We insulate suspended timber floors from below, and our crews now crawl under them with a spray gun.
We want a tethered crawler that drives under the floor and sprays two-part foam on its underside, for our own contracting fleet.

1. Volume: 20 a year. Build cost: 14,000 euros each at most, without large tooling bills.
2. Access: lowered level through a 550 by 430 mm hatch. It must pass under pipes 200 mm above the ground, work in 230 mm of headroom, and clear rubble 40 mm high.
3. Mass: 22 kg at most, without hoses.
4. Driving: 0.2 m/s, turning on the spot, dragging its hoses (100 N) over level ground.
5. Aim: from 10 degrees above level to straight up, and 40 degrees to each side, with the vehicle standing still.
6. Spray: at least 4 kg a minute. If power or air fails, spraying must stop by itself. Foam must not set in the gun during pauses.
7. Supplies: 48 V, 480 W and Ethernet through our 11 mm aramid-braided tether; air at 6 bar; isocyanate and resin at 70 bar on JIC 1/2-20 and 9/16-18 swivels.
8. Pulls: 1,500 N on the tether when we haul it out. On each chemical hose, 270 N rearward when snagged and 90 N upward when we let the vehicle down by them.
9. Sight: a raised view for the driver, and a depth scan before spraying. Overspray must not blind the scanner.
10. Surroundings: 0 to 45 °C, damp, dust and drifting foam.
11. Service: a wheel drive changed without opening the main electronics; the gun out of its mount without tools.
12. The maker is a general machine builder with machining, sheet metal, welding and printing. It buys in castings, mouldings, gears, heat treatment, coatings and circuit boards.

---

**What the void asks for**

I take 18 kg as the design mass, a weight of 177 N. Dragging 100 N of hose then needs a friction coefficient of 100/177 = 0.57. Grip is the limit, so the motors only have to pull harder than the tyres can grip. The worst wheel carries half the weight at full grip: 88 N × 0.09 m = 7.9 N m. The other hard loads are the 1,500 N tether pull, the snagged hoses and 70 bar in the gun.

**Fitting a spray head under 230 mm**

1. *The gun goes in the nose, not on top.* A turret on the deck loses: the deck's top is at 130 mm, and a drum 110 mm across on it would reach 240 mm. I hang the drum between the side plates at the front, with its axis 110 mm above the ground. It tilts the nozzle from level to 100 degrees, and a second axis in it sweeps the gun 45 degrees each way.

2. *The drive motors go in the wheels.* The front axle lies only 12 mm behind the drum's axis and 20 mm below it, so motors between the plates would run through the drum. In-wheel drives also leave the rear bay free for electronics.

3. *The driver's camera rises and sinks.* A fixed pod 195 mm high would leave 5 mm under a 200 mm pipe. A 30 mm air lift sinks its roof to 165 mm, and the 180 mm tyres then set the height.

**Wheels that carry the load past the gearbox**

4. Each 48 V, 70 W gearmotor sits in a fixed 6061 housing. Two 65 x 85 x 10 bearings on that housing carry the rim. Their centres are 47 and 73 mm from the side plate and the tyre's middle is at 66.5 mm, so the ground load falls between them and the gearbox sees torque only.

5. The drive gives 12 N m against the 7.9 N m needed; the gearbox is rated at 15. At 160 degrees a second the speed is 2.79 × 0.09 = 0.25 m/s. At the 18 N m peak the key presses the hub with 18/0.006 = 3,000 N on about 18 mm², or 167 MPa. The hub is 7075, which yields at about three times that.

6. Four screws hold the housing's foot from outside. An open notch lets the motor slide in with its lead and plug on. A drive therefore comes off without opening the bay, as the lights' leads unplug outside it.

**Aiming with two small motors**

7. Both aim axes use the same 1.6 N m gearmotor. Elevation gears it 50:18, which gives 4.4 N m, rated at 4. A gun of about 0.8 kg at 60 mm asks 0.5 N m and 5 N of recoil at 63 mm asks 0.3; the rest is for the drum's own imbalance and stiff hoses. Sweep gears it 50:36, which gives 2.2 N m, rated at 2. The jet's line crosses the sweep axis, so recoil does not turn it. 6902 bearings carry both axes, and magnetic encoders read them after the gears.

**A gun that shuts and cleans itself**

8. *A purged slide, not a throwaway mixing tube.* A tube would set at every pause. Here a hardened slide moves 4 mm. Forward, two 0.9 mm jets meet in a 2.5 mm chamber; back, air blows that chamber clean.

9. *Air opens it and a spring shuts it.* A 30 mm piston at 6 bar gives 707 mm² × 0.6 = 424 N. The spring at full stroke (245 N) and seal drag (135 N) take 380 N, or 5.4 bar. A switch therefore shuts the gun below 5.5 bar. With no air, the spring still has 147 N at the shut end against 135 N of drag. An electric screw drive loses: when power fails it stays where it is, and the gun would go on spraying.

10. A cam-lever collar holds the gun, so it comes out without tools.

**Taking the pulls into the frame**

11. The tether's braid is potted over a cone in a steel grip. A nut holds the grip in an anchor, which three M5 screws fix to the side plate. The pull passes 20 mm above the screws' centre, which puts about 1.0 kN of shear on the worst screw. Plug and cores carry none of it.

12. Each ball valve lies between a lip and a fork of a metal saddle. A 6 mm bar under the deck ties both saddles to the clamp's stud.

**Keeping foam and damp out**

13. The bay lies between two 8 mm bulkheads, under a 3 mm deck on foam. The deck lifts 1.2 mm and slides out rearward with flanks and wheels in place. The motor drivers sit in sealed rooms in the flanks. A servo-driven cover shuts over the depth camera while the gun sprays.

**Making 20 a year**

The cost aim decides the covers. If a flank mould cost 20,000 euros, it would add 1,000 euros to each robot of the first year, so the covers are printed.

- Side plates, bulkheads, cradle, gun body: milled 6061. Edge holes are drilled in jigs.
- Housings, rims, hubs, cheeks, gun cylinder: turned, with the bearing seats of a piece cut in one chucking where they must align.
- Belly plate, deck, pod floor: laser-cut 5052, with edges tumbled before anodising.
- Covers, liners, pod: printed PETG, with heat-set inserts or tapping screws.
- Mixing slide and side seals: 420 stainless, hardened and ground where they rub.
- Gears: hobbed; 42CrMo4, but non-magnetic 303 for the sweep spindle, which carries an encoder magnet.
- Tyres: compression-moulded rubber, the one shape that needs its own mould.
- Gaskets, grommets, felt rings: cut from sheet. Grommets are slit, so that leads go in with plugs on.
- Bought: motors, bearings, seals, lift cylinder, valves, fittings, cameras, computer, encoders, lights.

**Lines that must move**

Leads and air tubes to the drum have slack loops beside the pod's well. The two chemical hoses hang in crossed loops and slide through a hoop under the drum. None passes through the drum's bearings.

**Assembly**

1. Join the side plates over bulkheads and front bar.
2. Slide the finished drum in from the front; pin and screw its trunnions from outside.
3. Screw on the four drives.
4. Fit lift, pod, air reservoir and the loaded belly plate.
5. Fit drivers, tether anchor and liners. Glue the lights to the shells, plug in their leads and fit the shells.
6. Fit the wheels, their bearings and tyres already on the rims.
7. Fit the main board, wire the bay from above and slide in the deck.
8. Fit tether, gun, valves and hoses.

**Check against the brief**

The model doesn't yet have two design changes called for below: it still has the weaker spring and smaller piston in the gun, and the pressure switch behind the non-return valve.

- Cost: not costed; the 14,000 euros stay open until quotes, tyre mould included, are added up. Printed covers, shared aim motors and flat laser-cut plates serve it.
- Hatch: met for size; 385 mm wide, under 500 mm long in any pose of the gun. The hoses hold it at the rear, so its nose must be held up to keep it level. If only a hand held it and slipped, 18 kg would swing nose down, so each side plate has an 8 mm eye at the nose. A line hooked into both eyes takes two turns round a bar clamped across the hatch, as a loose one would roll. At a friction of 0.3 they hold the nose's half of the weight, 88 N, with about 2 N at the hand. Without those 2 N the line would run out, so a loop tied to the bar grips its free end in a Prusik knot. The hand slides the knot along while lowering, and if it lets go, the knot holds.
- 200 mm pipes: met at 180 mm, pod sunk and scan cover shut; about 191 mm if the gun is left fully raised and swept.
- 230 mm headroom: met for size; 195 mm over the pod, about 202 mm with the scan cover open. Straight up, the nozzle then has 67 mm to the surface; how foam lays from there must be tested before release.
- Rubble: met at 48 mm under the floor lights. With the nozzle level the gun hangs to 26 mm, so it must be raised for driving. At 10 degrees it is still below 30 mm, so rubble under the nose blocks that aim: the buyer must say if crews can pick clear spots.
- Mass: not shown; 18 kg of the 22 is a design figure. The parts' masses have to be added up; to be weighed.
- Speed: met, 0.25 m/s. Hose drag and turning on the spot: to be tested on damp soil. If the tyres slip, ballast up to 22 kg cuts the friction needed to 100/216 = 0.46.
- Aim: met over clear ground, 0 to 100 degrees and 45 each way.
- Spray rate: about 5 kg a minute estimated; to be tested.
- Shutting without power or air: missed. There are 12 N of spring margin; to be tested with aged seals. That is too little to rely on: before release the gun needs a stronger spring and, as opening already takes 5.4 of the 6 bar, a larger piston, for which barrel, holder and drum front must grow. A spring with twice the seals' drag at the shut end, 270 N, has 368 N at full stroke if it is no stiffer. With the drag that makes 503 N, which at 5.4 bar takes a 35 mm piston; the parts round it have to be worked out anew. If the air line fails, the reservoir's trapped air holds the gun open and keeps the pressure switch closed, so that switch must move ahead of the non-return valve. The valve fills the way from the reservoir out through the tail cover, so a port for the switch and a sealed way for its lead have to be worked out. Setting in pauses: to be tested. The reservoir holds one last purge only.
- Supplies: met, at about 8 A of the 10 A in steady use. All four wheel motors at their 2.3 A peak would bring it to about 11 A, so the controller holds the four together to 7.6 A, and with that the whole to 9.6 A.
- Tether and hose pulls, and 70 bar in the gun: to be tested.
- Sight: raised view met, from about 180 mm. Scan not shown: straight up in 230 mm of headroom the depth camera is 87 mm from the surface, so its shortest range has to be checked. The cover's tightness against overspray is to be tested. Sunk, the driver's camera sees only what lies above the drum; whether that will do under pipes is still to be asked.
- Heat and sealing: to be tested.
- Service: met for the gun and the drives. Changing a drive or a motor driver still means taking off that side's wheels and flank shell, which opens the drivers' room. The glued light strip ties the tail shell to the flank shell, so both come off together, and on the right the tether comes off first. If the lights' leads ran unbroken from the shell to the main board, the bay would have to be opened too, so each has a plug in the flank. With 150 mm of lead the shell draws off about 100 mm before the plugs are pulled.

design.py (build123d, millimetres) builds the pieces and their assembly, and ends with product, the parts list, where each made piece names the folder of its shop programs. Its other words: bodies: what moves as one, the first standing still; joins: how the copies of a body hold; joints: a tree, each at 0 in the pose drawn; stops: copies that meet at the end of a range; loops: pins that close a linkage; couples: gears, screws, belts and cables; rolls: how it runs on the floor; springs: their two ends; cables: drawn only; order: each copy with the way it comes from, and how far; show: about six seconds of the product at work; along: threaded on before the wire is fixed; yearly: how many are made in a year; spec: the ratings, loads, sizes and flows of such a product; drives: what moves each axis; tools: tool points with their payload. Part 1 of 5:

FILE: design.py
"""Tethered crawler that sprays foam insulation under suspended floors.

The nose points to -x and the robot's left side to -y. Chassis and pod pieces are drawn about the robot's centre,
wheel pieces about their axle, drum pieces about the elevation axis and gun pieces about the sweep axis.
"""
import math
from dataclasses import dataclass, replace
from functools import cache

from build123d import *

CUT, KEEP = Mode.SUBTRACT, Mode.INTERSECT
LEFT, RIGHT = SIDES = (-1, 1)
UP, DOWN, AFT, FORE = (0, 0, 1), (0, 0, -1), (1, 0, 0), (-1, 0, 0)
SUNK, CAP, BUTTON, GRUB, TAPPING = "ISO10642", "ISO4762", "ISO7380", "ISO4026", "TAPPING"
PITCH = {2: 0.4, 3: 0.5, 4: 0.7, 5: 0.8}
CLEARANCE = {2: 2.4, 2.2: 2.5, 2.9: 3.4, 3: 3.4, 4: 4.5, 5: 5.5}
SINK = 2.24  # countersunk head over thread diameter, ISO 10642
PRESS = 0.02  # holes for pressed pins are reamed so much under size
EDGE_BREAK = 0.4  # on turned edges that a hand meets


class Via(tuple):
    """A point of an outline that an arc runs through, between its two neighbours."""


@dataclass(frozen=True)
class Bore:
    """A hole from a point on a face. A blind one ends in the drill's point."""
    at: tuple
    along: tuple
    d: float
    depth: float
    blind: bool = False
    ream: bool = False
    sink: float = 0
    tap: float = 0
    pitch: float = 0
    tap_depth: float = 0


def onward(at, along, distance):
    return tuple(a + b * distance for a, b in zip(at, along))


def polar(r, angle, centre=(0, 0)):
    return (centre[0] + r * math.cos(math.radians(angle)), centre[1] + r * math.sin(math.radians(angle)))


def across(side):
    return (0, side, 0)


def threaded(at, along, m, tap_depth, depth=None, pitch=None):
    """A tapped hole: through, unless it is drilled to a depth of its own."""
    pitch = pitch or PITCH[m]
    return Bore(at, along, round(m - pitch, 1), depth or tap_depth, bool(depth), tap=m, pitch=pitch, tap_depth=tap_depth)


@dataclass(frozen=True)
class Screws:
    """Like screws: each head's seat and direction, and the thickness that they clamp."""
    standard: str
    m: float
    length: float
    grip: float
    heads: list

    @property
    def bought(self):
        return f"{self.standard} {'' if self.standard == TAPPING else 'M'}{self.m}x{self.length}"

    def on(self, side):
        return replace(self, heads=[(at, way) for at, way in self.heads if at[1] * side > 0])

    def places(self, deeper=0):
        return [Plane(onward(at, way, deeper), z_dir=-Vector(way)).location for at, way in self.heads]

    def clear(self, depth=None):
        sink = round(SINK * self.m, 2) if self.standard == SUNK else 0
        return [Bore(at, way, CLEARANCE[self.m], depth or self.grip, sink=sink) for at, way in self.heads]

    def wells(self, d, depth):
        return [Bore(onward(at, way, -depth), way, d, depth) for at, way in self.heads]

    def tapped(self, through=None):
        full = math.ceil(2 * (self.length - self.grip + 1.5 * PITCH[self.m])) / 2
        deep = None if through else full + math.ceil(5 * PITCH[self.m]) / 2
        return [threaded(onward(at, way, self.grip), way, self.m, through or full, deep) for at, way in self.heads]

    def pilots(self):
        """Holes in plastic, for the screw's own thread or for a heat-set insert."""
        d = round(0.78 * self.m, 1) if self.standard == TAPPING else self.m + 1
        return [Bore(onward(at, way, self.grip), way, d, max(self.length - self.grip, 4) + 1.5) for at, way in self.heads]


def from_sides(half, spots):
    """Heads at each (x, z) on the left and then on the right, pointing inward."""
    return [((x, s * half, z), across(-s)) for s in SIDES for x, z in spots]


def facing(way, spots):
    return [(at, way) for at in spots]


# ---------------------------------------------------------------- sizes: layout
AXLE_X, AXLE_Z, HALF_WIDTH = 135, 90, 192.5
NOSE, NOSE_R = (-147, 110), 60  # the nose is round about the elevation axis
TAIL, TAIL_R, HEEL_R, CROWN_R = (153, 101), 51, 25, 2560
KEEL = NOSE[1] - NOSE_R
FLANK_IN, FLANK_OUT, FLANK_END, FIN_IN = 84, 118, 117, 110
LEDGE = ((-84, 82), (FLANK_END, 74))  # the bay narrows toward the rear
WALL, GAP, LED = 2.5, 0.3, 4
DRUM_TILT, SWEEP_OFFSET = 38, 31
ELEVATION_RANGE, SWEEP_RANGE, COVER_RANGE, VALVE_STROKE = (-52, 48), (-45, 45), (0, 110), 4
LIFT_STROKE = 30  # the pod stands at the top of its stroke, and sinks until its roof is level with the flanks
LIFT_RANGE = (-LIFT_STROKE, 0)
DRUM = Pos(NOSE[0], 0, NOSE[1]) * Rot(0, -DRUM_TILT, 0)
GUN = DRUM * Pos(0, 0, SWEEP_OFFSET)

# ---------------------------------------------------------------- sizes: chassis
PLATE_T, PLATE_LOW, PLATE_HIGH, PLATE_STEP, PLATE_END = 6, 54, 124.8, 58, 183
PLATE_OUT = FLANK_IN + PLATE_T
SHEET_T, GASKET_T, GASKET_GAP, FOAM_T, FOAM_GAP = 3, 1, 0.8, 3, 2
DECK_LOW, BELLY_TOP = PLATE_HIGH + FOAM_GAP, PLATE_LOW - GASKET_GAP
DECK_TOP, BELLY_LOW = DECK_LOW + SHEET_T, BELLY_TOP - SHEET_T
BULKHEADS, BULKHEAD_T = (70, 176), 8
BAY_FRONT, BAY_REAR = BULKHEADS[0] - BULKHEAD_T / 2, BULKHEADS[1] + BULKHEAD_T / 2
DECK_END, BELLY_FRONT = 195, -79
DECK_LIFT, DECK_SLIDE = 1.2, 52  # to open the bay, the deck is lifted off its seat and drawn rearward from under the flanks
EAVES = DECK_TOP + DECK_LIFT + GAP
DECK_BAR_X, DECK_BAR_HALF, DECK_BAR_T = (84, 119), 60, 6  # ties the valves' saddles to the clamp's stud
BAR_X, BAR_W, BAR_H, BAR_ROUND = -66, 25, 12, 2
EYE_X, EYE_D, EYE_HALF, EYE_ROOM = -213.5, 8, 8, 11  # an eye on each side plate holds up the nose while the robot is let down; it stays behind the tyres' front
RATING_W, RATING_H, RATING_T, RATING_Z, RATING_RECESS = 92, 72, 1.5, 105, 1
DRIVER_X, DRIVER_Z, DRIVER_SIZE, DRIVER_LIFT, BOARD_T = (-72, -26, 20), 108, (44, 72), 4, 1.6
DRIVER_HOLES = [(u * 18, v * 32) for u in SIDES for v in SIDES]
ROOM_X, ROOM_Z = (-98, 46), (68, 148)  # a wall in each flank shuts the drivers in, on a foam gasket
ROOM_WAYS = {"front motor": (ROOM_X[0] + WALL / 2, AXLE_Z)} | {lead: (ROOM_X[1] - WALL / 2, z) for lead, z in (("rear motor", 85), ("aim motor", 99), ("bus", 129))}
LEAD_D, PLUG_HOLE, BUNG_LENGTH, LEAD_SLIT = 4, 14, 6, 0.2  # an aim motor's plug passes the hole, and a slit bung then shuts it
MAIN_X, MAIN_SIZE, PILLAR = 123, (88, 152), 45
MAIN_HOLES = [(u * 39, y) for u in SIDES for y in (-71, 0, 71)]
DRIVER_PLUGS = {"bus": (0, 30), "motor": (0, -30)}
MAIN_PLUGS = {"tether": (22, 55), "right bus": (2, 66), "left bus": (17, -69), "right lights": (-38, 61), "left lights": (-38, -61), "valves": (39, 30), "computer": (39, -32),
              "encoders": (-38, 36), "reeds": (-38, 16), "servo": (-38, 50), "brake": (-39, -29), "air": (39, -13)}
COMPUTER, ISLAND = (117, -37.5), (128, 62)  # 37 is left between them for the computer's plugs
COMPUTER_FEET, ISLAND_FEET = [(u * 21, v * 38) for u in SIDES for v in SIDES], [(-18, 0), (18, 0)]
HEAT_PAD = (50, 66)  # leads the computer's 10 W into the belly plate
SEAL_Y, SEAL_Z, SEAL_T = (22, 73), (56, 86), 2
SEAL_WAYS = {"lift up": (30, 66, 4), "lift down": (37, 66, 4), "reeds": (30, 76, 2), "camera": (37, 76, 4),  # through the front bulkhead: y, z, diameter
             "gun open": (50, 66, 4), "gun shut": (57, 66, 4), "encoders": (49, 76, 2), "servo": (54, 76, 2.5), "depth camera": (61, 76, 5)}
LEAD_HOLE, LOOM_WINDOW = (56.5, ROOM_WAYS["aim motor"][1]), (87, 94)
TETHER_WAY, NETWORK_WAY, BUS_WAY = (90, 106, 5), (90, 89, 3), (83.5, 106, LEAD_D)  # through the loom windows: x, z, diameter
CORE_WAYS = [(82, 100 - 3 * k, 1.5) for k in range(4)]
TANK_HALF, TANK_Z, TANK_BACK, TANK_WALLS, TANK_DEPTH = 48, (62, 120), 199, (9, 7), 13  # 44 ml of air
TANK_FACE = BAY_REAR + GASKET_GAP
AIR_INLET, AIR_FEED, AIR_SWITCH, EXHAUST, BREATHER = (26, 102), (14, 80), (-14, 74), (60, 88), (-60, 88)  # y, z
BRAKE_AT, BRAKE_T = (-48, 69), 5  # the braking resistor's screw in the front bulkhead
TETHER_Y, TETHER_Z, TETHER_D, NUT_D, NUT_END, BOOT_AT = 95, 142.5, 11, 22, 16.3, (19, 62)  # lengths from the flank's rear face
# The tether's pull goes from its aramid braid by cone, grip, nut and anchor into the side plate, and leaves plug and socket unloaded
ANCHOR_X, ANCHOR_HALF, ANCHOR_ARM, TETHER_THREAD = (84, FLANK_END - WALL - GAP), 11.2, 6.5, (18, 1)
GRIP_AT, GRIP_COLLAR, GRIP_D, CONE_AT, CONE_R, BRAID_T, CORES_D = (-5, 13, 27), 15, 13, (6, 21), (5.5, 4.3), 0.15, 7
UNDERLIGHT_Y, UNDERLIGHT, UNDERLIGHT_LEAD, LIGHT_LEAD = 103, (160, 8, 2.5), 74, (50, 157.8)

FRAME_SCREWS = Screws(SUNK, 4, 16, PLATE_T, from_sides(PLATE_OUT, [(x, z) for x in BULKHEADS for z in (68, 114)] + [(BAR_X + u * 6.5, PLATE_LOW + BAR_H / 2) for u in SIDES]))
FRAME_DOWELS = from_sides(PLATE_OUT, [(x, AXLE_Z) for x in BULKHEADS])
BELLY_SCREWS = Screws(SUNK, 3, 10, SHEET_T + GASKET_GAP, facing(UP, [(x, s * (FLANK_IN + PLATE_T / 2), BELLY_LOW) for s in SIDES for x in (-15, 35, 100)] + [(x, y, BELLY_LOW) for x in (BAR_X, *BULKHEADS) for y in (-76 if x > 0 else -60, 0, 76 if x > 0 else 60)]))
DECK_SCREWS = Screws(SUNK, 3, 10, SHEET_T + FOAM_GAP, facing(DOWN, [(x, y, DECK_TOP) for x, row in zip(BULKHEADS, ((-68, 0, 68), (-68, -40, 40, 68))) for y in row]))
CORNER_SCREWS = Screws(SUNK, 3, 8, SHEET_T, facing(DOWN, [(188, s * 103, DECK_TOP) for s in SIDES]))
SHELL_WELL = 3
SHELL_SCREWS = Screws(CAP, 4, 30, FLANK_OUT - SHELL_WELL - PLATE_OUT, from_sides(FLANK_OUT - SHELL_WELL, [(-77, 158), (52, 116), (-192, 118), (-88, 61), (88, 68)]))
TAIL_SCREWS = replace(SHELL_SCREWS, heads=from_sides(FLANK_OUT - SHELL_WELL, [(177, 79), (177, 102)]))
COVER_SCREWS = Screws(CAP, 4, 12, 5, facing(FORE, [(BAY_REAR + 5, s * 60, 100) for s in SIDES]))
LINER_SCREWS = Screws(SUNK, 3, 8, 3, [((-49, s * (FLANK_IN - 3), 88), across(s)) for s in SIDES])
LINER_REAR_SCREWS = Screws(BUTTON, 3, 10, PLATE_T, from_sides(PLATE_OUT, [(51, 80), (51, 142)]))
RATING_SCREWS = Screws(BUTTON, 3, 6, RATING_T, facing(across(RIGHT), [(u * 42, RATING_RECESS - RATING_T - FLANK_OUT, RATING_Z + v * 31) for u in SIDES for v in SIDES]))
DRIVER_SCREWS = Screws(BUTTON, 3, 10, DRIVER_LIFT + BOARD_T, from_sides(PLATE_OUT + DRIVER_LIFT + BOARD_T, [(x + u, DRIVER_Z + v) for x in DRIVER_X for u, v in DRIVER_HOLES]))
MAIN_SCREWS = Screws(BUTTON, 3, 6, BOARD_T, facing(DOWN, [(MAIN_X + u, v, BELLY_TOP + PILLAR + BOARD_T) for u, v in MAIN_HOLES]))
UNIT_SCREWS = Screws(SUNK, 3, 8, SHEET_T, facing(UP, [(x + u, y + v, BELLY_LOW) for (x, y), feet in (((MAIN_X, 0), MAIN_HOLES), (COMPUTER, COMPUTER_FEET), (ISLAND, ISLAND_FEET)) for u, v in feet]))
ANCHOR_SCREWS = Screws(CAP, 5, 12, ANCHOR_ARM, facing(across(LEFT), [(x, PLATE_OUT + ANCHOR_ARM, z) for x, z in ((52.5, 127.5), (80, 119.3), (93, 119.3))]))
TANK_SCREWS = Screws(SUNK, 4, 25, TANK_BACK - BAY_REAR, facing(FORE, [(TANK_BACK, s * (TANK_HALF - 5.5), z) for s in SIDES for z in (TANK_Z[0] + 5.5, TANK_Z[1] - 5.5)]))
BRAKE_SCREW = Screws(BUTTON, 3, 10, BRAKE_T, facing(FORE, [(BAY_FRONT + BULKHEAD_T + BRAKE_T, *BRAKE_AT)]))

# ---------------------------------------------------------------- sizes: wheel (z outward from the side plate)
HOUSING_SEAT, HOUSING_R, MOTOR_FACE, HOUSING_END = 1.5, 35, 79, 84
PILOT_R, FOOT_R, FOOT_HALF, FOOT_T = 30, 44, 35.2, 6.5  # the housing's foot is screwed on from outside, so that a drive comes off the closed chassis
WHEEL_BEARING, WHEEL_BEARINGS_AT = (65, 85, 10), (42, 68)  # 6813
CAP_SEAL_R, CAP_SEAL_SEAT = 11.1, 97.9  # the O-ring under the cap shuts the keyway
RIM_IN, RIM_OUT, RIM_FLANGE, BEAD_R = 32, 95, 8, 61
BEAD_SEAT_R, BEAD_SEAT_Z, BEAD_SQUEEZE, RING_LIP_R, RING_LIP = 68, 91, 0.5, 65.5, 1  # the ring squeezes the outboard bead on the rim, behind its lip
CHANNEL, CHANNEL_R, CHANNEL_LIP_R, BEAD_STRETCH = (34, 39), 69, 72, 1  # the inboard bead is stretched into a channel and glued there
HUB_T, HUB_GROOVE, HUB_GROOVE_R, HUB_BOSS = 4, (88.5, 91), 40.9, 85
HUB_RECESS_R = 40  # turns clear of the lugs of the DIN 471 circlip
CAP_D, CAP_T, CAP_PCD, RING_D = 124, 3, 112, 138
CAP_OUT = HALF_WIDTH - PLATE_OUT
TYRE_MID, TYRE_ROWS, KNOB_H, KNOB_DRAFT = 66.5, 20, 4, 0.7
LEAD_AT = 14  # where the motor's lead leaves the housing
LEAD_WAY_W, LEAD_WAY_END = 12, 19  # a notch, open to the foot, lets the motor slide in with its lead and plug on
MOTOR_GROMMET_X, MOTOR_GROMMET_SQUEEZE = (29.5, 34.5), 0.4
CORNERS = [(x, s) for s in SIDES for x in (-AXLE_X, AXLE_X)]
AXLES = [Plane((x, s * PLATE_OUT, AXLE_Z), x_dir=(-x, 0, 0), z_dir=across(s)).location for x, s in CORNERS]
WHEELS = [axle * Rot(0, 0, turn) for axle, turn in zip(AXLES, (77, -82.5, 0, 0))]
TYRES = [axle * Pos(0, 0, TYRE_MID) * Rot(0, 0, turn) for axle, turn in zip(AXLES, (4, 28, 1, 0))]
HOUSING_SPOTS = [polar(39.5, 45 + 90 * k) for k in range(4)]
HOUSING_SCREWS = Screws(CAP, 4, 12, FOOT_T, from_sides(PLATE_OUT + FOOT_T, [(s * AXLE_X + u, AXLE_Z + v) for s in SIDES for u, v in HOUSING_SPOTS]))
GEARBOX_SCREWS = Screws(SUNK, 4, 12, HOUSING_END - MOTOR_FACE, facing(DOWN, [(*polar(21.5, 45 + 90 * k), HOUSING_END) for k in range(4)]))
HUB_SCREWS = Screws(SUNK, 4, 12, HUB_T, facing(DOWN, [(*polar(48.5, 36 + 72 * k), RIM_OUT + HUB_T) for k in range(5)]))
CAP_SCREWS = Screws(SUNK, 4, 14, CAP_OUT - RIM_OUT, facing(DOWN, [(*polar(CAP_PCD / 2, 72 * k), CAP_OUT) for k in range(5)]))

# ---------------------------------------------------------------- sizes: drum (x along the sweep axis, z along the nozzle)
DRUM_R, DRUM_FRONT, DRUM_SEAM, DRUM_SHOULDER, HOOD_TOP = 55, -17, -2, 38, 60
DRUM_FLAT, FLAT_ROUND = -35, 7  # hoses and air tubes pass under the closed drum
HOOP_X, HOOP_HALF, HOOP_LOW, HOOP_BEND, HOOP_D = 13, 42, -53, 14, 8  # and slide there in a hoop, which stays inside the cheeks' circle
CHEEK_HUB, CHEEK_IN, CHEEK_WEB, CHEEK_OUT = 66, 72, 75.5, 83
CHEEK_FELT, CHEEK_FELT_SQUEEZE = (105, 112, 5), 0.7  # greased felt rings shut the gears in: bore, outside, thickness
HOLDER_FELT = (49.4, 55, 2)
AIM_BEARING, GEAR_FACE = (15, 28, 7), 76.5  # 6902
MODULE, BACKLASH, WHEEL_TEETH, ELEVATION_TEETH, SWEEP_TEETH = 1, 0.08, 50, 18, 36
ELEVATION_BEARING = -25  # where the elevation motor lies round the drum's axis
ELEVATION_MOTOR = polar(MODULE * (WHEEL_TEETH + ELEVATION_TEETH) / 2, ELEVATION_BEARING)
SWEEP_MOTOR_Z = SWEEP_OFFSET - MODULE * (WHEEL_TEETH + SWEEP_TEETH) / 2
CRADLE_X, CRADLE_WEB, WING_Z = (-5, 21), -1.5, (19, 35)
SWEEP_BEARINGS_AT, SPINDLE_GEAR, SPINDLE_END = (-5, 6), (-12.5, -6), 19.5
PINION_AT, AIM_PILOT, AIM_LENGTH = (4.5, 11), 16, 45  # from the gearmotor's face
AIM_SPOTS = [polar(13, 45 + 90 * k) for k in range(4)]
ENCODER_R, ENCODER_T, MAGNET = 16.3, 4, (6, 2.5)
STOP_R, STOP_ANGLE, SWEEP_STOP_R = 46, 120, 21
POCKET_X, POCKET_BASE, POCKET_FLOOR, POCKET_HALF, HINGE = (31, 56.6), 4.5, 7.5, 63.5, (59, 21)
DEPTH_X = sum(POCKET_X) / 2
HINGE_HOLE, HINGE_EYE, COVER_BACK = 2.2, 4.6, HINGE[0] + 1.8
CRANK, CRANK_ANGLE, LINK_LENGTH, LINK_ANGLE, LINK_W = 9, 200, 42, 235, 5  # a servo works the cover through a parallelogram
SERVO_AT = polar(LINK_LENGTH, LINK_ANGLE, HINGE)
CRANK_PINS = [polar(CRANK, CRANK_ANGLE, centre) for centre in (SERVO_AT, HINGE)]
SERVO_X, SERVO_HALF, SERVO_EAR = (SERVO_AT[0] - 16.8, SERVO_AT[0] + 6), 6.1, 4.7
SERVO_Y, EAR_Y, RIB_T, KNUCKLE_Y, LINK_Y = (26.5, 51, 55), (45, 47.5), 6, (53.5, 58.5), (58.8, 60.3)
LEAD_NOTCH, NOTCH_Y, DRUM_BUNG = 17, (50, 65.5), (8, -54)  # where leads enter the drum's flat
DRUM_WAYS = {"depth camera": (10, 54.5, 5), "sweep motor": (3, 54, LEAD_D), "encoders": (11, 61.5, 2), "servo": (4, 61.5, 2.5)}  # x, y, diameter
TRUNNION_SPOTS = [polar(16, a) for a in (0, 120, 240)]
PULL_PIN = (6, 12)  # trunnions and stop are pinned and screwed from outside; without these the drum slides out forward
TRUNNION_SCREWS = Screws(SUNK, 4, 12, PLATE_T, [((x, s * (PLATE_OUT - HOUSING_SEAT * (math.dist((x, z), (-AXLE_X, AXLE_Z)) < PILOT_R)), z), across(-s))
                                                for s in SIDES for x, z in [onward(NOSE, spot, 1) for spot in TRUNNION_SPOTS]])
TRUNNION_PINS = from_sides(PLATE_OUT - HOUSING_SEAT, [NOSE])
STOP_PIN = from_sides(PLATE_OUT, [polar(STOP_R, STOP_ANGLE, NOSE)])[1]
CHEEK_SCREWS = Screws(SUNK, 4, 12, CHEEK_WEB - CHEEK_IN, from_sides(CHEEK_WEB, [(0, 27), (16, 27)]))
CHEEK_DOWELS = from_sides(CHEEK_WEB, [(8, 27)])
ELEVATION_SCREWS = Screws(SUNK, 3, 8, CHEEK_WEB - CHEEK_IN, facing(across(RIGHT), [(ELEVATION_MOTOR[0] + u, -CHEEK_WEB, ELEVATION_MOTOR[1] + v) for u, v in AIM_SPOTS]))
SWEEP_SCREWS = Screws(SUNK, 3, 8, CRADLE_WEB - CRADLE_X[0], facing(AFT, [(CRADLE_X[0], u, SWEEP_MOTOR_Z + v) for u, v in AIM_SPOTS]))
TILT_ENCODER_SCREWS = Screws(CAP, 2, 6, 2, facing(across(RIGHT), [(0, CHEEK_HUB - 2, s * ENCODER_R) for s in SIDES]))
SWEEP_ENCODER_SCREWS = Screws(CAP, 2, 6, 2, facing(FORE, [(CRADLE_X[1] + 2, s * ENCODER_R, SWEEP_OFFSET) for s in SIDES]))
SPACER_SCREW = Screws(GRUB, 3, 4, 0, facing(DOWN, [(4, 0, SWEEP_OFFSET + 17.95)]))
DRUM_SCREWS = Screws(SUNK, 3, 8, DRUM_SHOULDER - WING_Z[1], facing(DOWN, [(8, s * 52, DRUM_SHOULDER) for s in SIDES]))
FRONT_SCREWS = Screws(SUNK, 3, 20, CRADLE_X[0] - DRUM_FRONT, facing(AFT, [(DRUM_FRONT, s * 43, 27) for s in SIDES]))
DEPTH_SCREWS = Screws(BUTTON, 3, 6, POCKET_FLOOR - POCKET_BASE, facing(UP, [(DEPTH_X, s * 22.5, POCKET_BASE) for s in SIDES]))
SERVO_SCREWS = Screws(TAPPING, 2.2, 6.5, EAR_Y[1] - EAR_Y[0], facing(across(LEFT), [(x, EAR_Y[1], SERVO_AT[1]) for x in (SERVO_X[0] - 2.5, SERVO_X[1] + 2.5)]))
KNUCKLE_SCREWS = Screws(TAPPING, 2.2, 6.5, 1.2, facing(FORE, [(COVER_BACK - 0.8, s * sum(KNUCKLE_Y) / 2, 26.5) for s in SIDES]))

# ---------------------------------------------------------------- sizes: gun (x along the sweep axis, z along the nozzle)
HOLDER_R, HOLDER_MOUTH, HOLDER_FLOOR, HOLDER_SLOT = 25, -32.5, -15.5, (-19, -17.5)
HOLDER_SEAT_R, HOLDER_RELIEF = 23.5, 1  # the holder's back is stepped, clear of the sweep pinion's teeth
LUG_TURN, LUG_HALF, LUG_TOP, DRAW_BOLT, CAM_R, CAM_THROW = -48, 9, 34, (-26, 29.5), 5.5, 0.7
LUGS = GUN * Rot(LUG_TURN, 0, 0)
CAM_PIVOT = (-LUG_HALF - CAM_R - CAM_THROW, DRAW_BOLT[1])
FLANGE_R, FLANGE_X, BARREL_R, BARREL_END, PISTON_R, PISTON_X = 27, (-41, -33), 22, -18.5, 15, (-29, -23)
PORT_X, PORT_ANGLES, OIL_ANGLE = sum(FLANGE_X) / 2, (-110, -70), 138  # air to open and to shut
GUN_NOSE, GUN_EARS, GUN_HALF, GUN_Z = -84, -45, 35, 18
SLIDE_HALF, SLIDE_TOP_HALF, SLIDE_Z, SLIDE_X = 14.5, 12.5, (-6, 13, 17.5), (-74, -54, -41.5)
NOZZLE_X, INLET_Y, INLET_Z, SEAL_LENGTH, SEAL_POCKET = -63, 26.5, 6, 4.3, 5.45
INLET_X = NOZZLE_X - VALVE_STROKE
CHECK_SEAT, CHECK_BORE, CHECK_LENGTH, CHECK_RING = 18.2, 8, 11, 3.5  # the check valve and its O-ring lie between a shoulder and the hose elbow
ELBOW_DROP, ELBOW_REACH, ELBOW_ANGLE, ELBOW_TOE = 9, 17, 45, 20
ROD_RING, PISTON_RING, CAP_RING = -51.2, -26.6, -20.8  # middles of the O-ring grooves
RING_DEPTH, SMALL_RING_DEPTH = 1.6, 1.2  # room for cords of 2 and 1.5
CAP_SEAT_R, FEED_GROOVE_R, FEED_GROOVE_X, RAMP_ANGLE = 15.6, 18, (-23.6, -22.1), 20  # the piston's ring passes the groove untouched, and a ramp leads it into the bore
SPRING_WIRE, SPRING_D, SPRING_COILS, SPRING_FREE, SPRING_FITTED = 2.3, 16.3, 4.25, 26, 20  # is to shut the gun without air, but is still too weak to rely on: 245 N open, 147 N shut, against 135 N of drag
SPRING_SEAT, SPRING_BORE, SNOUT_R, SNOUT_END, ROD_R, SHOULDER_R = PISTON_X[0] - SPRING_FITTED, 17, 9.5, -53.4, 4, 4.9
STAND_OFF = 0.6  # a shoulder and a boss end the stroke, so that air always reaches the piston's whole face
CYLINDER_FLOOR = PISTON_X[0] - VALVE_STROKE - STAND_OFF
SEAL_STEM, SEAL_FACE_R = 6, 3.5  # 70 bar on the stem presses a side seal on the slide with 180 N
PURGE_X, PURGE_Z, PURGE_JET, PURGE_SEAT = -63.5, -13.5, 1.2, 1.2  # air from the shutting chamber blows the mixing chamber clean
PURGE_VALVE, RISER_Y, FEED_Z, GALLERY, GALLERY_D = (4, 8), 18.2, 0.5, (-66, 4.5), 15  # by a check valve and drillings, to a sealed gallery round each side seal
SLIDE_PLAY, CHAMBER_D, NOZZLE_SEAT = 0.15, 2.5, 9
JET, JET_SEAT, JET_SWIRL = (0.9, 2, 3), 1.5, 0.4  # a pressed orifice on each side of the chamber: bore, outside, length
SEAL_X = {s: INLET_X + s * JET_SWIRL for s in SIDES}  # each seal is offset as its port is: both leave the air at 1.55 of the stroke, and open at 1.95
CLOCK_PIN = (PORT_X, *polar(24, 90 + LUG_TURN))  # lies in the holder's slit
HOLDER_SPOTS = (90, 210, 330)
HOLDER_SCREWS = Screws(SUNK, 3, 8, SPINDLE_GEAR[0] - HOLDER_FLOOR, facing(AFT, [(HOLDER_FLOOR, *polar(14, a)) for a in HOLDER_SPOTS]))
END_CIRCLE_R = 18.5
END_SCREWS = Screws(SUNK, 3, 8, 2.5, facing(FORE, [(BARREL_END + 2.5, *polar(END_CIRCLE_R, PORT_ANGLES[0] + 60 + 120 * k)) for k in range(3)]))
FEED_PLUG = Screws(GRUB, 3, 4, 0, facing(FORE, [(BARREL_END, *polar(END_CIRCLE_R, PORT_ANGLES[0]))]))
EAR_SCREWS = Screws(SUNK, 3, 10, FLANGE_X[0] - GUN_EARS, facing(AFT, [(GUN_EARS, u * 19, v * 5) for u in SIDES for v in SIDES]))
BLOCK_SCREWS = Screws(CAP, 4, 14, 7.5, from_sides(SLIDE_HALF + 7.5, [(-50, 8.5)]))
TIE_SCREW = Screws(CAP, 4, 60, GUN_HALF + SLIDE_HALF, facing(across(LEFT), [(-78, GUN_HALF, -12)]))
RISER_PLUGS = Screws(GRUB, 3, 4, 0, facing(UP, [(PURGE_X, s * RISER_Y, -GUN_Z) for s in SIDES]))
OIL_SCREW = Screws(BUTTON, 3, 4, 0, [((PORT_X, *polar(FLANGE_R, OIL_ANGLE)), (0, *polar(-1, OIL_ANGLE)))])

# ---------------------------------------------------------------- sizes: camera pod and lift
POD_HALF, POD_ROOM, HOOD_HALF, HOOD_END, POD_LOW, POD_TOP = 42, 38.5, 30, 19, 117, 195  # its skirt stays in the well
POD_FRONT, POD_BROW, POD_REAR, POD_CHIN, POD_BLEND = -34, -13, 64, 170, 2
WELL_TOP, WELL_GAP, WELL_RIM, PANEL_T = 138, 0.8, 2, 1.5
FLOOR_Z, YOKE_Z, YOKE_FRONT, ROOF_POST = (143.5, 147.5), (172, 178), 14, 12
GLASS = (25, 38, 1.5)
VIEW = Plane(((POD_FRONT + POD_BROW) / 2, 0, (POD_CHIN + POD_TOP) / 2), x_dir=(POD_BROW - POD_FRONT, 0, POD_TOP - POD_CHIN), z_dir=(POD_CHIN - POD_TOP, 0, POD_BROW - POD_FRONT))
CAMERA_BACK, CAMERA_HOLES = -23.6, [(-12, -12), (12, 12)]
RAM_X, RAM_Z, RAM_SIZE, GUIDE_X, GUIDE_Y, GUIDE_Z, GUIDE_FOOT, ROD_LENGTH = 32, (78, 138), (20, 32), 51, 21, (104, 136), 58, 70
RAM_BACK = RAM_X + RAM_SIZE[0] / 2
POD_LEAD = (3, 27)
HOOD_SCREWS = Screws(SUNK, 3, 8, POD_HALF - POD_ROOM + 0.1, from_sides(POD_HALF, [(6, 184.5), (-20, 167)]))
PANEL_SCREWS = Screws(BUTTON, 3, 8, POD_HALF - POD_ROOM + 0.1, from_sides(POD_HALF, [(2, 175)]))
PANEL_REAR_SCREWS = replace(PANEL_SCREWS, heads=from_sides(POD_HALF, [(31, sum(YOKE_Z) / 2)]))
ROOF_SCREW = Screws(SUNK, 3, 10, POD_TOP - YOKE_Z[1] - ROOF_POST, facing(DOWN, [(40, -20, POD_TOP)]))
ROOF_SPOT = ROOF_SCREW.heads[0][0][:2]
PILLAR_SCREW = Screws(SUNK, 3, 10, YOKE_Z[1] - YOKE_Z[0], facing(UP, [(*ROOF_SPOT, YOKE_Z[0])]))
FLOOR_SCREWS = Screws(TAPPING, 2.9, 13, FLOOR_Z[1] - FLOOR_Z[0], facing(UP, [(-10, s * 33.5, FLOOR_Z[0]) for s in SIDES]))
BRACKET_SCREWS = replace(FLOOR_SCREWS, heads=facing(UP, [(2, s * 8, FLOOR_Z[0]) for s in SIDES]))
CAMERA_SCREWS = Screws(TAPPING, 2.2, 6.5, BOARD_T, facing(tuple(-VIEW.z_dir), [tuple(VIEW.from_local_coords((u, v, CAMERA_BACK + BOARD_T))) for u, v in CAMERA_HOLES]))
ROD_SCREWS = Screws(BUTTON, 4, 12, YOKE_Z[1] - YOKE_Z[0], facing(DOWN, [(x, y, YOKE_Z[1]) for x, y in ((GUIDE_X, -GUIDE_Y), (GUIDE_X, GUIDE_Y), (RAM_X, 0))]))
RAM_SCREWS = Screws(CAP, 4, 30, RAM_SIZE[0], facing(AFT, [(RAM_BACK - RAM_SIZE[0], s * 11, 130) for s in SIDES]))
GUIDE_SCREWS = Screws(CAP, 5, 16, BULKHEAD_T, facing(FORE, [(BAY_FRONT + BULKHEAD_T, s * 9, 72) for s in SIDES]))
TOWER_SCREWS = Screws(BUTTON, 3, 6, 3, facing(DOWN, [(x, s * (POD_HALF + 8), BELLY_TOP + 3) for x in (-20, 45) for s in SIDES]))
WELL_SCREWS = Screws(TAPPING, 2.9, 9.5, WELL_RIM, facing(DOWN, [(x, s * (POD_HALF + 6), WELL_TOP) for x in (-31, 20) for s in SIDES]))

# ---------------------------------------------------------------- sizes: hose valves (x along the flow, rearward)
VALVE_X, VALVE_Y, VALVE_Z, VALVE_TOE, VALVE_DIP = 102, 50, 146.5, 6, 4
VALVE_BODY, CLAMP_BLOCK, CLAMP_BAR = (28, 18, 17), (34, 33, 10.5), 146
CLAMP_GAP = 0.8  # the clamp stands on the valves, and the knob draws its bar down toward the deck
CLAMP_NECK, CLAMP_TONGUE, CLAMP_BLEND, LEVER_AT = (83.6, 90.5), 17, 1.5, 18
CLAMP_POCKET, CLAMP_CORNER = (30, 24), 4.2
KNOB_X, KNOB_D, KNOB_T, KNOB_STUD = 110, 32, 11, 35
R18 = (9.73, 0.907)  # R1/8 taper thread, ISO 7-1
FLARES = {LEFT: (12.7, 1.27), RIGHT: (14.29, 1.411)}  # JIC 1/2-20 for isocyanate, 9/16-18 for resin
SADDLES = {s: Pos(VALVE_X, s * VALVE_Y, VALVE_Z) * Rot(0, 0, -s * VALVE_TOE) for s in SIDES}
VALVES = {s: SADDLES[s] * Rot(0, VALVE_DIP, 0) for s in SIDES}
PLUMB = (-math.sin(math.radians(VALVE_DIP)), 0, math.cos(math.radians(VALVE_DIP)))  # square to the deck, as a valve sees it
SADDLE_SCREWS = Screws(SUNK, 4, 16, DECK_BAR_T + SHEET_T, facing(PLUMB, [onward((x, 0, 0), PLUMB, DECK_LOW - DECK_BAR_T - VALVE_Z - x * PLUMB[0]) for x in (-10, 2)]))


# ---------------------------------------------------------------- features
def square_to(axis, at):
    """The sketch plane across an axis. Its coordinates are (y, z), (x, z) or (x, y)."""
    return {"X": Plane.YZ.offset(at), "Y": Plane.XZ.offset(-at), "Z": Plane.XY.offset(at)}[axis]


def outline(points):
    """A closed sketch through corners (u, v), rounded corners (u, v, radius) and arcs."""
    count = len(points)
    with BuildSketch(mode=Mode.PRIVATE) as sketch:
        with BuildLine():
            for k, point in enumerate(points):
                after = points[(k + 1) % count]
                if isinstance(point, Via):
                    ThreePointArc(points[k - 1][:2], tuple(point), after[:2])
                elif not isinstance(after, Via):
                    Line(point[:2], after[:2])
        make_face()
        for point in points:
            if len(point) == 3:
                fillet(sketch.vertices().sort_by_distance((*point[:2], 0))[0], point[2])
    return sketch.sketch


def oblong(u0, u1, v0, v1, r=0):
    return [(u, v, r) if r else (u, v) for u, v in ((u0, v0), (u1, v0), (u1, v1), (u0, v1))]


def grooved(r, floor, middle, width):
    return [(r, middle - width / 2), (floor, middle - width / 2), (floor, middle + width / 2), (r, middle + width / 2)]


def both_ways(half, index=0):
    """An outline from one half, mirrored in its first or second coordinate."""
    return half + [type(p)(-c if k == index else c for k, c in enumerate(p)) for p in reversed(half)]


def push(axis, start, end, sketch, mode):
    extrude(square_to(axis, start) * sketch, end - start, dir=getattr(Axis, axis).direction, mode=mode)


def prism(axis, start, end, points, mode=Mode.ADD):
    push(axis, start, end, outline(points), mode)


def rod(axis, start, end, d, *centres, mode=Mode.ADD):
    with BuildSketch(mode=Mode.PRIVATE) as sketch:
        with Locations(*(centres or [(0, 0)])):
            Circle(d / 2)
    push(axis, start, end, sketch.sketch, mode)


def hexagon(axis, start, end, flats, mode=Mode.ADD):
    prism(axis, start, end, [polar(flats / math.sqrt(3), 60 * k) for k in range(6)], mode)


def block(xs, ys, zs, mode=Mode.ADD):
    prism("Z", *zs, oblong(*xs, *ys), mode)


def spin(axis, profile, mode=Mode.ADD):
    """Revolves a profile of (radius, place along the axis)."""
    plane = {"X": Plane.YX, "Y": Plane.XY, "Z": Plane.XZ}[axis]
    revolve(plane * outline(profile), getattr(Axis, axis), mode=mode)


def drill(holes):
    cutters = []
    for hole in holes:
        r = hole.d / 2
        mouth = [(r, 0)]
        if hole.sink:
            mouth = [(hole.sink / 2, 0), (r, hole.sink / 2 - r)]
        if hole.tap:
            mouth = [(hole.tap / 2, 0), (hole.tap / 2, hole.tap_depth)] + [(r, hole.tap_depth)] * hole.blind
        end = [(r, hole.depth)] * (hole.blind or not hole.tap) + [(0, hole.depth + hole.blind * 0.6 * r)]
        if hole.blind and hole.ream:  # the drill goes ahead of the reamer
            end[1:] = [(r - 0.1, hole.depth), (r - 0.1, hole.depth + 0.5), (0, hole.depth + 0.5 + 0.6 * (r - 0.1))]
        section = Face(Wire.make_polygon([(u, 0, v) for u, v in [(0, 0), *mouth, *end]]))
        cutters.append(Plane(hole.at, z_dir=hole.along) * Solid.revolve(section, 360, Axis.Z))
    if cutters:
        add(cutters, mode=CUT)


def bar_between(axis, start, end, width, a, b, mode=Mode.ADD):
    """A bar with round ends about two centres."""
    with BuildSketch(mode=Mode.PRIVATE) as sketch:
        SlotCenterPoint((Vector(a) + Vector(b)) / 2, b, width)
    push(axis, start, end, sketch.sketch, mode)


def within(holes, x0, x1, half=FLANK_IN):
    """Those holes that start on a crossmember between x0 and x1."""
    return [h for h in holes if x0 < h.at[0] < x1 and abs(h.at[1]) <= half]


def spots(screws):
    """Where screws along y stand in the side view."""
    return [(at[0], at[2]) for at, _ in screws.heads]


def teeth(count, phase=0):
    """An involute spur gear of 20 degrees, with a tooth at the phase angle."""
    pitch_r = MODULE * count / 2
    base, root, tip = pitch_r * math.cos(math.radians(20)), pitch_r - 1.25 * MODULE, pitch_r + MODULE
    involute = lambda r: math.tan(math.acos(base / r)) - math.acos(base / r)
    half = lambda r: math.degrees((math.pi * MODULE / 2 - BACKLASH) / (2 * pitch_r) + involute(pitch_r) - involute(max(r, base)))
    radii = [root] + [base] * (base > root) + [pitch_r, tip]
    points = []
    for k in range(count):
        for way, flank in ((-1, radii), (1, radii[::-1])):
            for r in flank:
                point = polar(r, phase + 360 * k / count + way * half(r))
                points.append(Via(point) if r == pitch_r else point)
    return points


# ---------------------------------------------------------------- chassis
CROWN = (NOSE[0], NOSE[1] + NOSE_R - CROWN_R)
CROWN_END = math.degrees(math.atan2(TAIL[1] - CROWN[1], TAIL[0] - CROWN[0]))


def back_line(inset, nose_to=270):
    """The flank's edge from the tail over the crown and round the nose."""
    tail, crown, nose = TAIL_R - inset, CROWN_R - inset, NOSE_R - inset
    return [polar(tail, 0, TAIL), Via(polar(tail, 45, TAIL)), polar(crown, CROWN_END, CROWN), Via(polar(crown, 87, CROWN)),
            polar(nose, 90, NOSE), Via(polar(nose, 180, NOSE)), polar(nose, nose_to, NOSE)]


def flank_line(inset):
    return back_line(inset) + [(TAIL[0] + TAIL_R - inset, KEEL + inset, HEEL_R - inset)]


def side_plate_holes(side):
    outside, inward = side * PLATE_OUT, across(-side)
    holes = FRAME_SCREWS.on(side).clear() + TRUNNION_SCREWS.on(side).clear() + LINER_REAR_SCREWS.on(side).clear()
    holes += [Bore(at, way, 4, PLATE_T, ream=True) for at, way in FRAME_DOWELS if at[1] == outside]
    holes += [Bore(at, way, PULL_PIN[0] - PRESS, PLATE_T, ream=True) for at, way in (*TRUNNION_PINS, STOP_PIN) if way == inward]
    holes.append(Bore((LEAD_HOLE[0], outside, LEAD_HOLE[1]), inward, PLUG_HOLE, PLATE_T))
    holes.append(Bore((EYE_X, outside, NOSE[1]), inward, EYE_D, PLATE_T))
    for screws in (SHELL_SCREWS, TAIL_SCREWS, DRIVER_SCREWS, LINER_SCREWS, HOUSING_SCREWS, ANCHOR_SCREWS):
        holes += screws.on(side).tapped(PLATE_T)
    return holes + [hole for hole in BELLY_SCREWS.tapped() if hole.at[1] * side > FLANK_IN]


def make_side_plate(side, drilled=True):
    inside, outside, r = side * FLANK_IN, side * PLATE_OUT, NOSE[1] - PLATE_LOW
    with BuildPart() as plate:
        prism("Y", inside, outside, [polar(r, 90, NOSE), Via(polar(r, 130, NOSE)), (*polar(r, 170, NOSE), 3), (EYE_X - EYE_HALF, NOSE[1] + EYE_HALF, 6), (EYE_X - EYE_HALF, NOSE[1] - EYE_HALF, 6),
                                     (*polar(r, 190, NOSE), 3), Via(polar(r, 230, NOSE)), polar(r, 270, NOSE), (PLATE_END, PLATE_LOW, 3), (PLATE_END, PLATE_HIGH, 3),
                                     (PLATE_STEP, PLATE_HIGH, 6), (PLATE_STEP, 158, 4), (-60, 164.5)])
        prism("Y", inside, outside, oblong(LOOM_WINDOW[0] - 8, LOOM_WINDOW[0] + 8, LOOM_WINDOW[1] - 16, LOOM_WINDOW[1] + 16, 6), CUT)
        rod("Y", outside - side * HOUSING_SEAT, outside, 2 * PILOT_R + 0.1, (-AXLE_X, AXLE_Z), (AXLE_X, AXLE_Z), mode=CUT)
        drill(side_plate_holes(side) * drilled)
    return plate.part


def crossmember_holes(x, width):
    holes = FRAME_SCREWS.tapped() + BELLY_SCREWS.tapped() + DECK_SCREWS.tapped() + [Bore(onward(at, way, PLATE_T), way, 4 - PRESS, 8, blind=True, ream=True) for at, way in FRAME_DOWELS]
    holes += GUIDE_SCREWS.clear() + [hole for screws in (COVER_SCREWS, TANK_SCREWS, BRAKE_SCREW) for hole in screws.tapped(BULKHEAD_T)]
    holes += [threaded((BAY_REAR, *spot), FORE, 5, BULKHEAD_T) for spot in (AIR_FEED, AIR_SWITCH, EXHAUST, BREATHER)]
    return within(holes, x - width, x + width)


def make_bulkhead(x, drilled=True):
    faces = (x - BULKHEAD_T / 2, x + BULKHEAD_T / 2)
    with BuildPart() as bulkhead:
        block(faces, (-FLANK_IN, FLANK_IN), (PLATE_LOW, PLATE_HIGH))
        if x == BULKHEADS[0]:
            prism("X", *faces, oblong(SEAL_Y[0] + 4, SEAL_Y[1] - 6, SEAL_Z[0] + 5, SEAL_Z[1] - 5, 4.5), CUT)
        drill(crossmember_holes(x, BULKHEAD_T) * drilled)
    return bulkhead.part


def make_front_bar():
    with BuildPart() as bar:
        prism("Y", -FLANK_IN, FLANK_IN, oblong(BAR_X - BAR_W / 2, BAR_X + BAR_W / 2, PLATE_LOW, PLATE_LOW + BAR_H, BAR_ROUND))
        drill(crossmember_holes(BAR_X, BAR_W))
    return bar.part


BELLY_HOLES = BELLY_SCREWS.clear(SHEET_T) + UNIT_SCREWS.clear() + TOWER_SCREWS.tapped(SHEET_T)


def make_belly_plate(drilled=True):
    with BuildPart() as belly:
        prism("Z", BELLY_LOW, BELLY_TOP, oblong(BELLY_FRONT, BAY_REAR + 2, -PLATE_OUT - 3, PLATE_OUT + 3, 3))
        rod("Z", BELLY_LOW, BELLY_TOP, 8, *[(x, s * 66) for x in (-44, 10) for s in SIDES], mode=CUT)  # drains of the open bay
        drill(BELLY_HOLES * drilled)
    return belly.part


DECK_HOLES = DECK_SCREWS.clear(SHEET_T) + CORNER_SCREWS.clear()
SADDLE_SPOTS = [tuple((VALVES[s] * place).position) for s in SIDES for place in SADDLE_SCREWS.places()]
DECK_BAR_HOLES = replace(SADDLE_SCREWS, heads=facing(UP, SADDLE_SPOTS)).clear(DECK_BAR_T) + [threaded((KNOB_X, 0, DECK_LOW - DECK_BAR_T), UP, 5, DECK_BAR_T)]


def make_deck(drilled=True):
    narrow, wide, step = PLATE_OUT - GAP, FIN_IN - GAP, FLANK_END - WALL + GAP  # it is narrow under the flanks
    with BuildPart() as deck:
        prism("Z", DECK_LOW, DECK_TOP, both_ways([(BAY_FRONT, narrow, 2), (step, narrow, 0.5), (step, wide, 1), (DECK_END, wide, 2)], 1))
        rod("Z", DECK_LOW, DECK_TOP, CLEARANCE[4], *[at[:2] for at in SADDLE_SPOTS], mode=CUT)
        rod("Z", DECK_LOW, DECK_TOP, CLEARANCE[5], (KNOB_X, 0), mode=CUT)
        drill(DECK_HOLES * drilled)
    return deck.part


def make_deck_bar():
    """Bedded on the deck in sealing adhesive, it also shuts the holes of stud and screws."""
    with BuildPart() as bar:
        block(DECK_BAR_X, (-DECK_BAR_HALF, DECK_BAR_HALF), (DECK_LOW - DECK_BAR_T, DECK_LOW))
        drill(DECK_BAR_HOLES)
    return bar.part


def gasket(faces, front, half, screws, hole, windows):
    with BuildPart() as sheet:
        prism("Z", *faces, oblong(front, BAY_REAR, -half, half, 2))
        for x0, x1 in windows:
            prism("Z", *faces, oblong(x0, x1, 2.5 - FLANK_IN, FLANK_IN - 2.5, 3), CUT)
        rod("Z", *faces, hole, *[at[:2] for at, _ in screws.heads], mode=CUT)
    return sheet.part


BAY_WINDOW = (BAY_FRONT + BULKHEAD_T + 1, BAY_REAR - BULKHEAD_T - 1)
DECK_SPACER = (3.2, 5, FOAM_GAP)


def make_deck_gasket():
    """Soft foam, squeezed by a third. The screws draw the deck down on spacers that lie in it."""
    return gasket((DECK_LOW - FOAM_T, DECK_LOW), BAY_FRONT, PLATE_OUT - GAP, DECK_SCREWS, DECK_SPACER[1], [(BAY_WINDOW[0] + 1, BAY_WINDOW[1] - 1)])


def make_belly_gasket():
    return gasket((BELLY_TOP, BELLY_TOP + GASKET_T), BELLY_FRONT, PLATE_OUT + 2.5, BELLY_SCREWS, CLEARANCE[3], [BAY_WINDOW, (BAR_X + BAR_W / 2, BAY_FRONT)])


def slit_sheet(axis, faces, us, vs, ways):
    """A flat grommet. Each way is slit to the nearest edge, so that its lead goes in with the plugs on; the glue shuts the slits."""
    with BuildPart() as sheet:
        prism(axis, *faces, oblong(*us, *vs, 4))
        for u, v, d in ways:
            edge = min([(end, v) for end in us] + [(u, end) for end in vs], key=lambda at: math.dist(at, (u, v)))
            rod(axis, *faces, d, (u, v), mode=CUT)
            bar_between(axis, *faces, LEAD_SLIT, (u, v), edge, CUT)
    return sheet.part


def make_cable_seal():
    return slit_sheet("X", (BAY_FRONT - SEAL_T, BAY_FRONT), SEAL_Y, SEAL_Z, SEAL_WAYS.values())


def make_loom_seal(side):
    (x, z), ways = LOOM_WINDOW, [BUS_WAY, *CORE_WAYS] + [TETHER_WAY, NETWORK_WAY] * (side == RIGHT)
    return slit_sheet("Y", (side * PLATE_OUT, side * (PLATE_OUT + SEAL_T)), (x - 12, x + 12), (z - 20, z + 20), ways)


def room_line(inset):
    return oblong(ROOM_X[0] + inset, ROOM_X[1] - inset, ROOM_Z[0] + inset, ROOM_Z[1] - inset, 5 - inset)


def make_room_gasket():
    with BuildPart() as frame:
        prism("Y", -FOAM_T / 2, FOAM_T / 2, room_line(-0.4))
        prism("Y", -FOAM_T / 2, FOAM_T / 2, room_line(WALL + 1.5), CUT)
    return frame.part


def wedge_line(inset):
    """A wall grommet, outward from the side plate; with an inset, the notch that squeezes it."""
    foot, head = 5.5 - inset, 4.7 - inset
    return [(FOAM_GAP, -foot), (LEAD_AT, -head), Via((LEAD_AT + head, 0)), (LEAD_AT, head), (FOAM_GAP, foot)]

def wedge_places(side):
    return [Plane((x, side * PLATE_OUT, z), x_dir=across(side), z_dir=AFT) for x, z in ROOM_WAYS.values()]


def make_wall_grommet():
    with BuildPart() as wedge:
        prism("Z", -WALL, WALL, wedge_line(0))
        rod("Z", -WALL, WALL, LEAD_D, (LEAD_AT, 0), mode=CUT)
        bar_between("Z", -WALL, WALL, LEAD_SLIT, (LEAD_AT, 0), (2 * LEAD_AT, 0), CUT)
    return wedge.part


@cache
def flank_skin(side):
    """The hollow flank from nose to tail, with the rebate for its light strip."""
    (x0, y0), (x1, y1) = LEDGE
    with BuildPart(mode=Mode.PRIVATE) as skin:
        prism("Y", side * y1, side * FLANK_OUT, flank_line(0))
        prism("Y", side * (FLANK_OUT - LED), side * FLANK_OUT, back_line(-1, 250) + back_line(LED, 250)[::-1], CUT)
        prism("Y", side * y1, side * (FLANK_OUT - LED - WALL), flank_line(WALL), CUT)
        prism("Y", side * y1, side * (FLANK_OUT - WALL), flank_line(WALL + LED), CUT)
        prism("Z", 0, 200, [(-220, 0), (-220, side * FLANK_IN), (x0, side * FLANK_IN), (x0, side * y0), (x1, side * y1), (x1, 0)], CUT)
        block((BELLY_FRONT - GAP, BAY_REAR + 2 + GAP), (0, side * (PLATE_OUT + 3 + GAP)), (0, PLATE_LOW + 1), CUT)
        rod("Y", side * (FLANK_OUT - LED - WALL), side * FLANK_OUT, 2 * HOUSING_R + 1, (-AXLE_X, AXLE_Z), (AXLE_X, AXLE_Z), mode=CUT)
    return skin.part


def make_flank_shell(side):
    screws = SHELL_SCREWS.on(side)
    with BuildPart() as shell:
        block((FLANK_END - WALL, FLANK_END), (side * (LEDGE[1][1] + 0.2), side * (FLANK_OUT - LED - 1)), (EAVES, 200))
        prism("Y", 0, side * FLANK_OUT, flank_line(1), KEEP)
        add(flank_skin(side))
        block((FLANK_END, 250), (0, side * 130), (0, 200), CUT)
        prism("Y", side * (PLATE_OUT + FOAM_GAP), side * (FLANK_OUT - 1), room_line(0))
        prism("Y", side * PLATE_OUT, side * (FLANK_OUT - WALL), room_line(WALL), CUT)
        for plane in wedge_places(side):
            extrude(plane * outline(wedge_line(0.4)), WALL, both=True, mode=CUT)
        rod("Y", side * PLATE_OUT, side * (FLANK_OUT - 1), 11, *spots(screws))
        block((-UNDERLIGHT[0] / 2 - GAP, UNDERLIGHT[0] / 2 + GAP), [side * UNDERLIGHT_Y + u * (UNDERLIGHT[1] / 2 + GAP) for u in SIDES], (KEEL, KEEL + 0.5), CUT)
        rod("Z", KEEL, KEEL + WALL, 4, (UNDERLIGHT_LEAD, side * UNDERLIGHT_Y), mode=CUT)
        rod("Y", side * PLATE_OUT, side * (FLANK_OUT - LED + 1.5), 4, LIGHT_LEAD, mode=CUT)
        block((-220, -200), (0, side * (PLATE_OUT + GAP)), (NOSE[1] - EYE_ROOM, NOSE[1] + EYE_ROOM), CUT)  # lets the side plate's eye through
        if side == LEFT:
            rod("Y", 1 - FLANK_OUT, 8.5 - FLANK_OUT, 9, *spots(RATING_SCREWS))
            prism("Y", -FLANK_OUT, RATING_RECESS - FLANK_OUT, rating_line(GAP), CUT)
            drill(RATING_SCREWS.pilots())
        else:
            bar_between("X", FLANK_END - WALL, FLANK_END, NUT_D + 2 * GAP, (TETHER_Y, TETHER_Z), (TETHER_Y, DECK_TOP), CUT)
        drill(screws.clear() + screws.wells(7.6, SHELL_WELL))
    return shell.part


def make_tail_shell(side):
    screws, (x, y, _), fin_low = TAIL_SCREWS.on(side), CORNER_SCREWS.on(side).heads[0][0], DECK_LOW - 0.8
    with BuildPart() as shell:
        block((FLANK_END, 250), (side * FIN_IN, side * (FLANK_OUT - LED)), (fin_low, 200))
        block((x - 6, 250), (y - side * 5.5, side * (FLANK_OUT - LED)), (DECK_LOW - 9, DECK_LOW))
        prism("Y", 0, side * FLANK_OUT, flank_line(1), KEEP)
        prism("Y", side * FIN_IN, side * (FLANK_OUT - 1), [(FLANK_END, fin_low), (x - 6, fin_low), (x - 6, DECK_LOW - 9), polar(TAIL_R - 5, 21, TAIL), Via(polar(TAIL_R - 5, 50, TAIL)), polar(TAIL_R - 5, CROWN_END, TAIL), (FLANK_END, 151.5)])
        add(flank_skin(side))
        block((-250, FLANK_END + GAP), (0, side * 130), (0, 200), CUT)
        block((0, 250), (0, side * (PLATE_OUT + 3 + GAP)), (0, 200), CUT)
        block((0, 250), (0, side * FIN_IN), (DECK_LOW, 200), CUT)
        rod("Y", side * PLATE_OUT, side * (FLANK_OUT - 1), 11, *spots(screws))
        drill(screws.clear() + screws.wells(7.6, SHELL_WELL) + CORNER_SCREWS.on(side).pilots())
    return shell.part
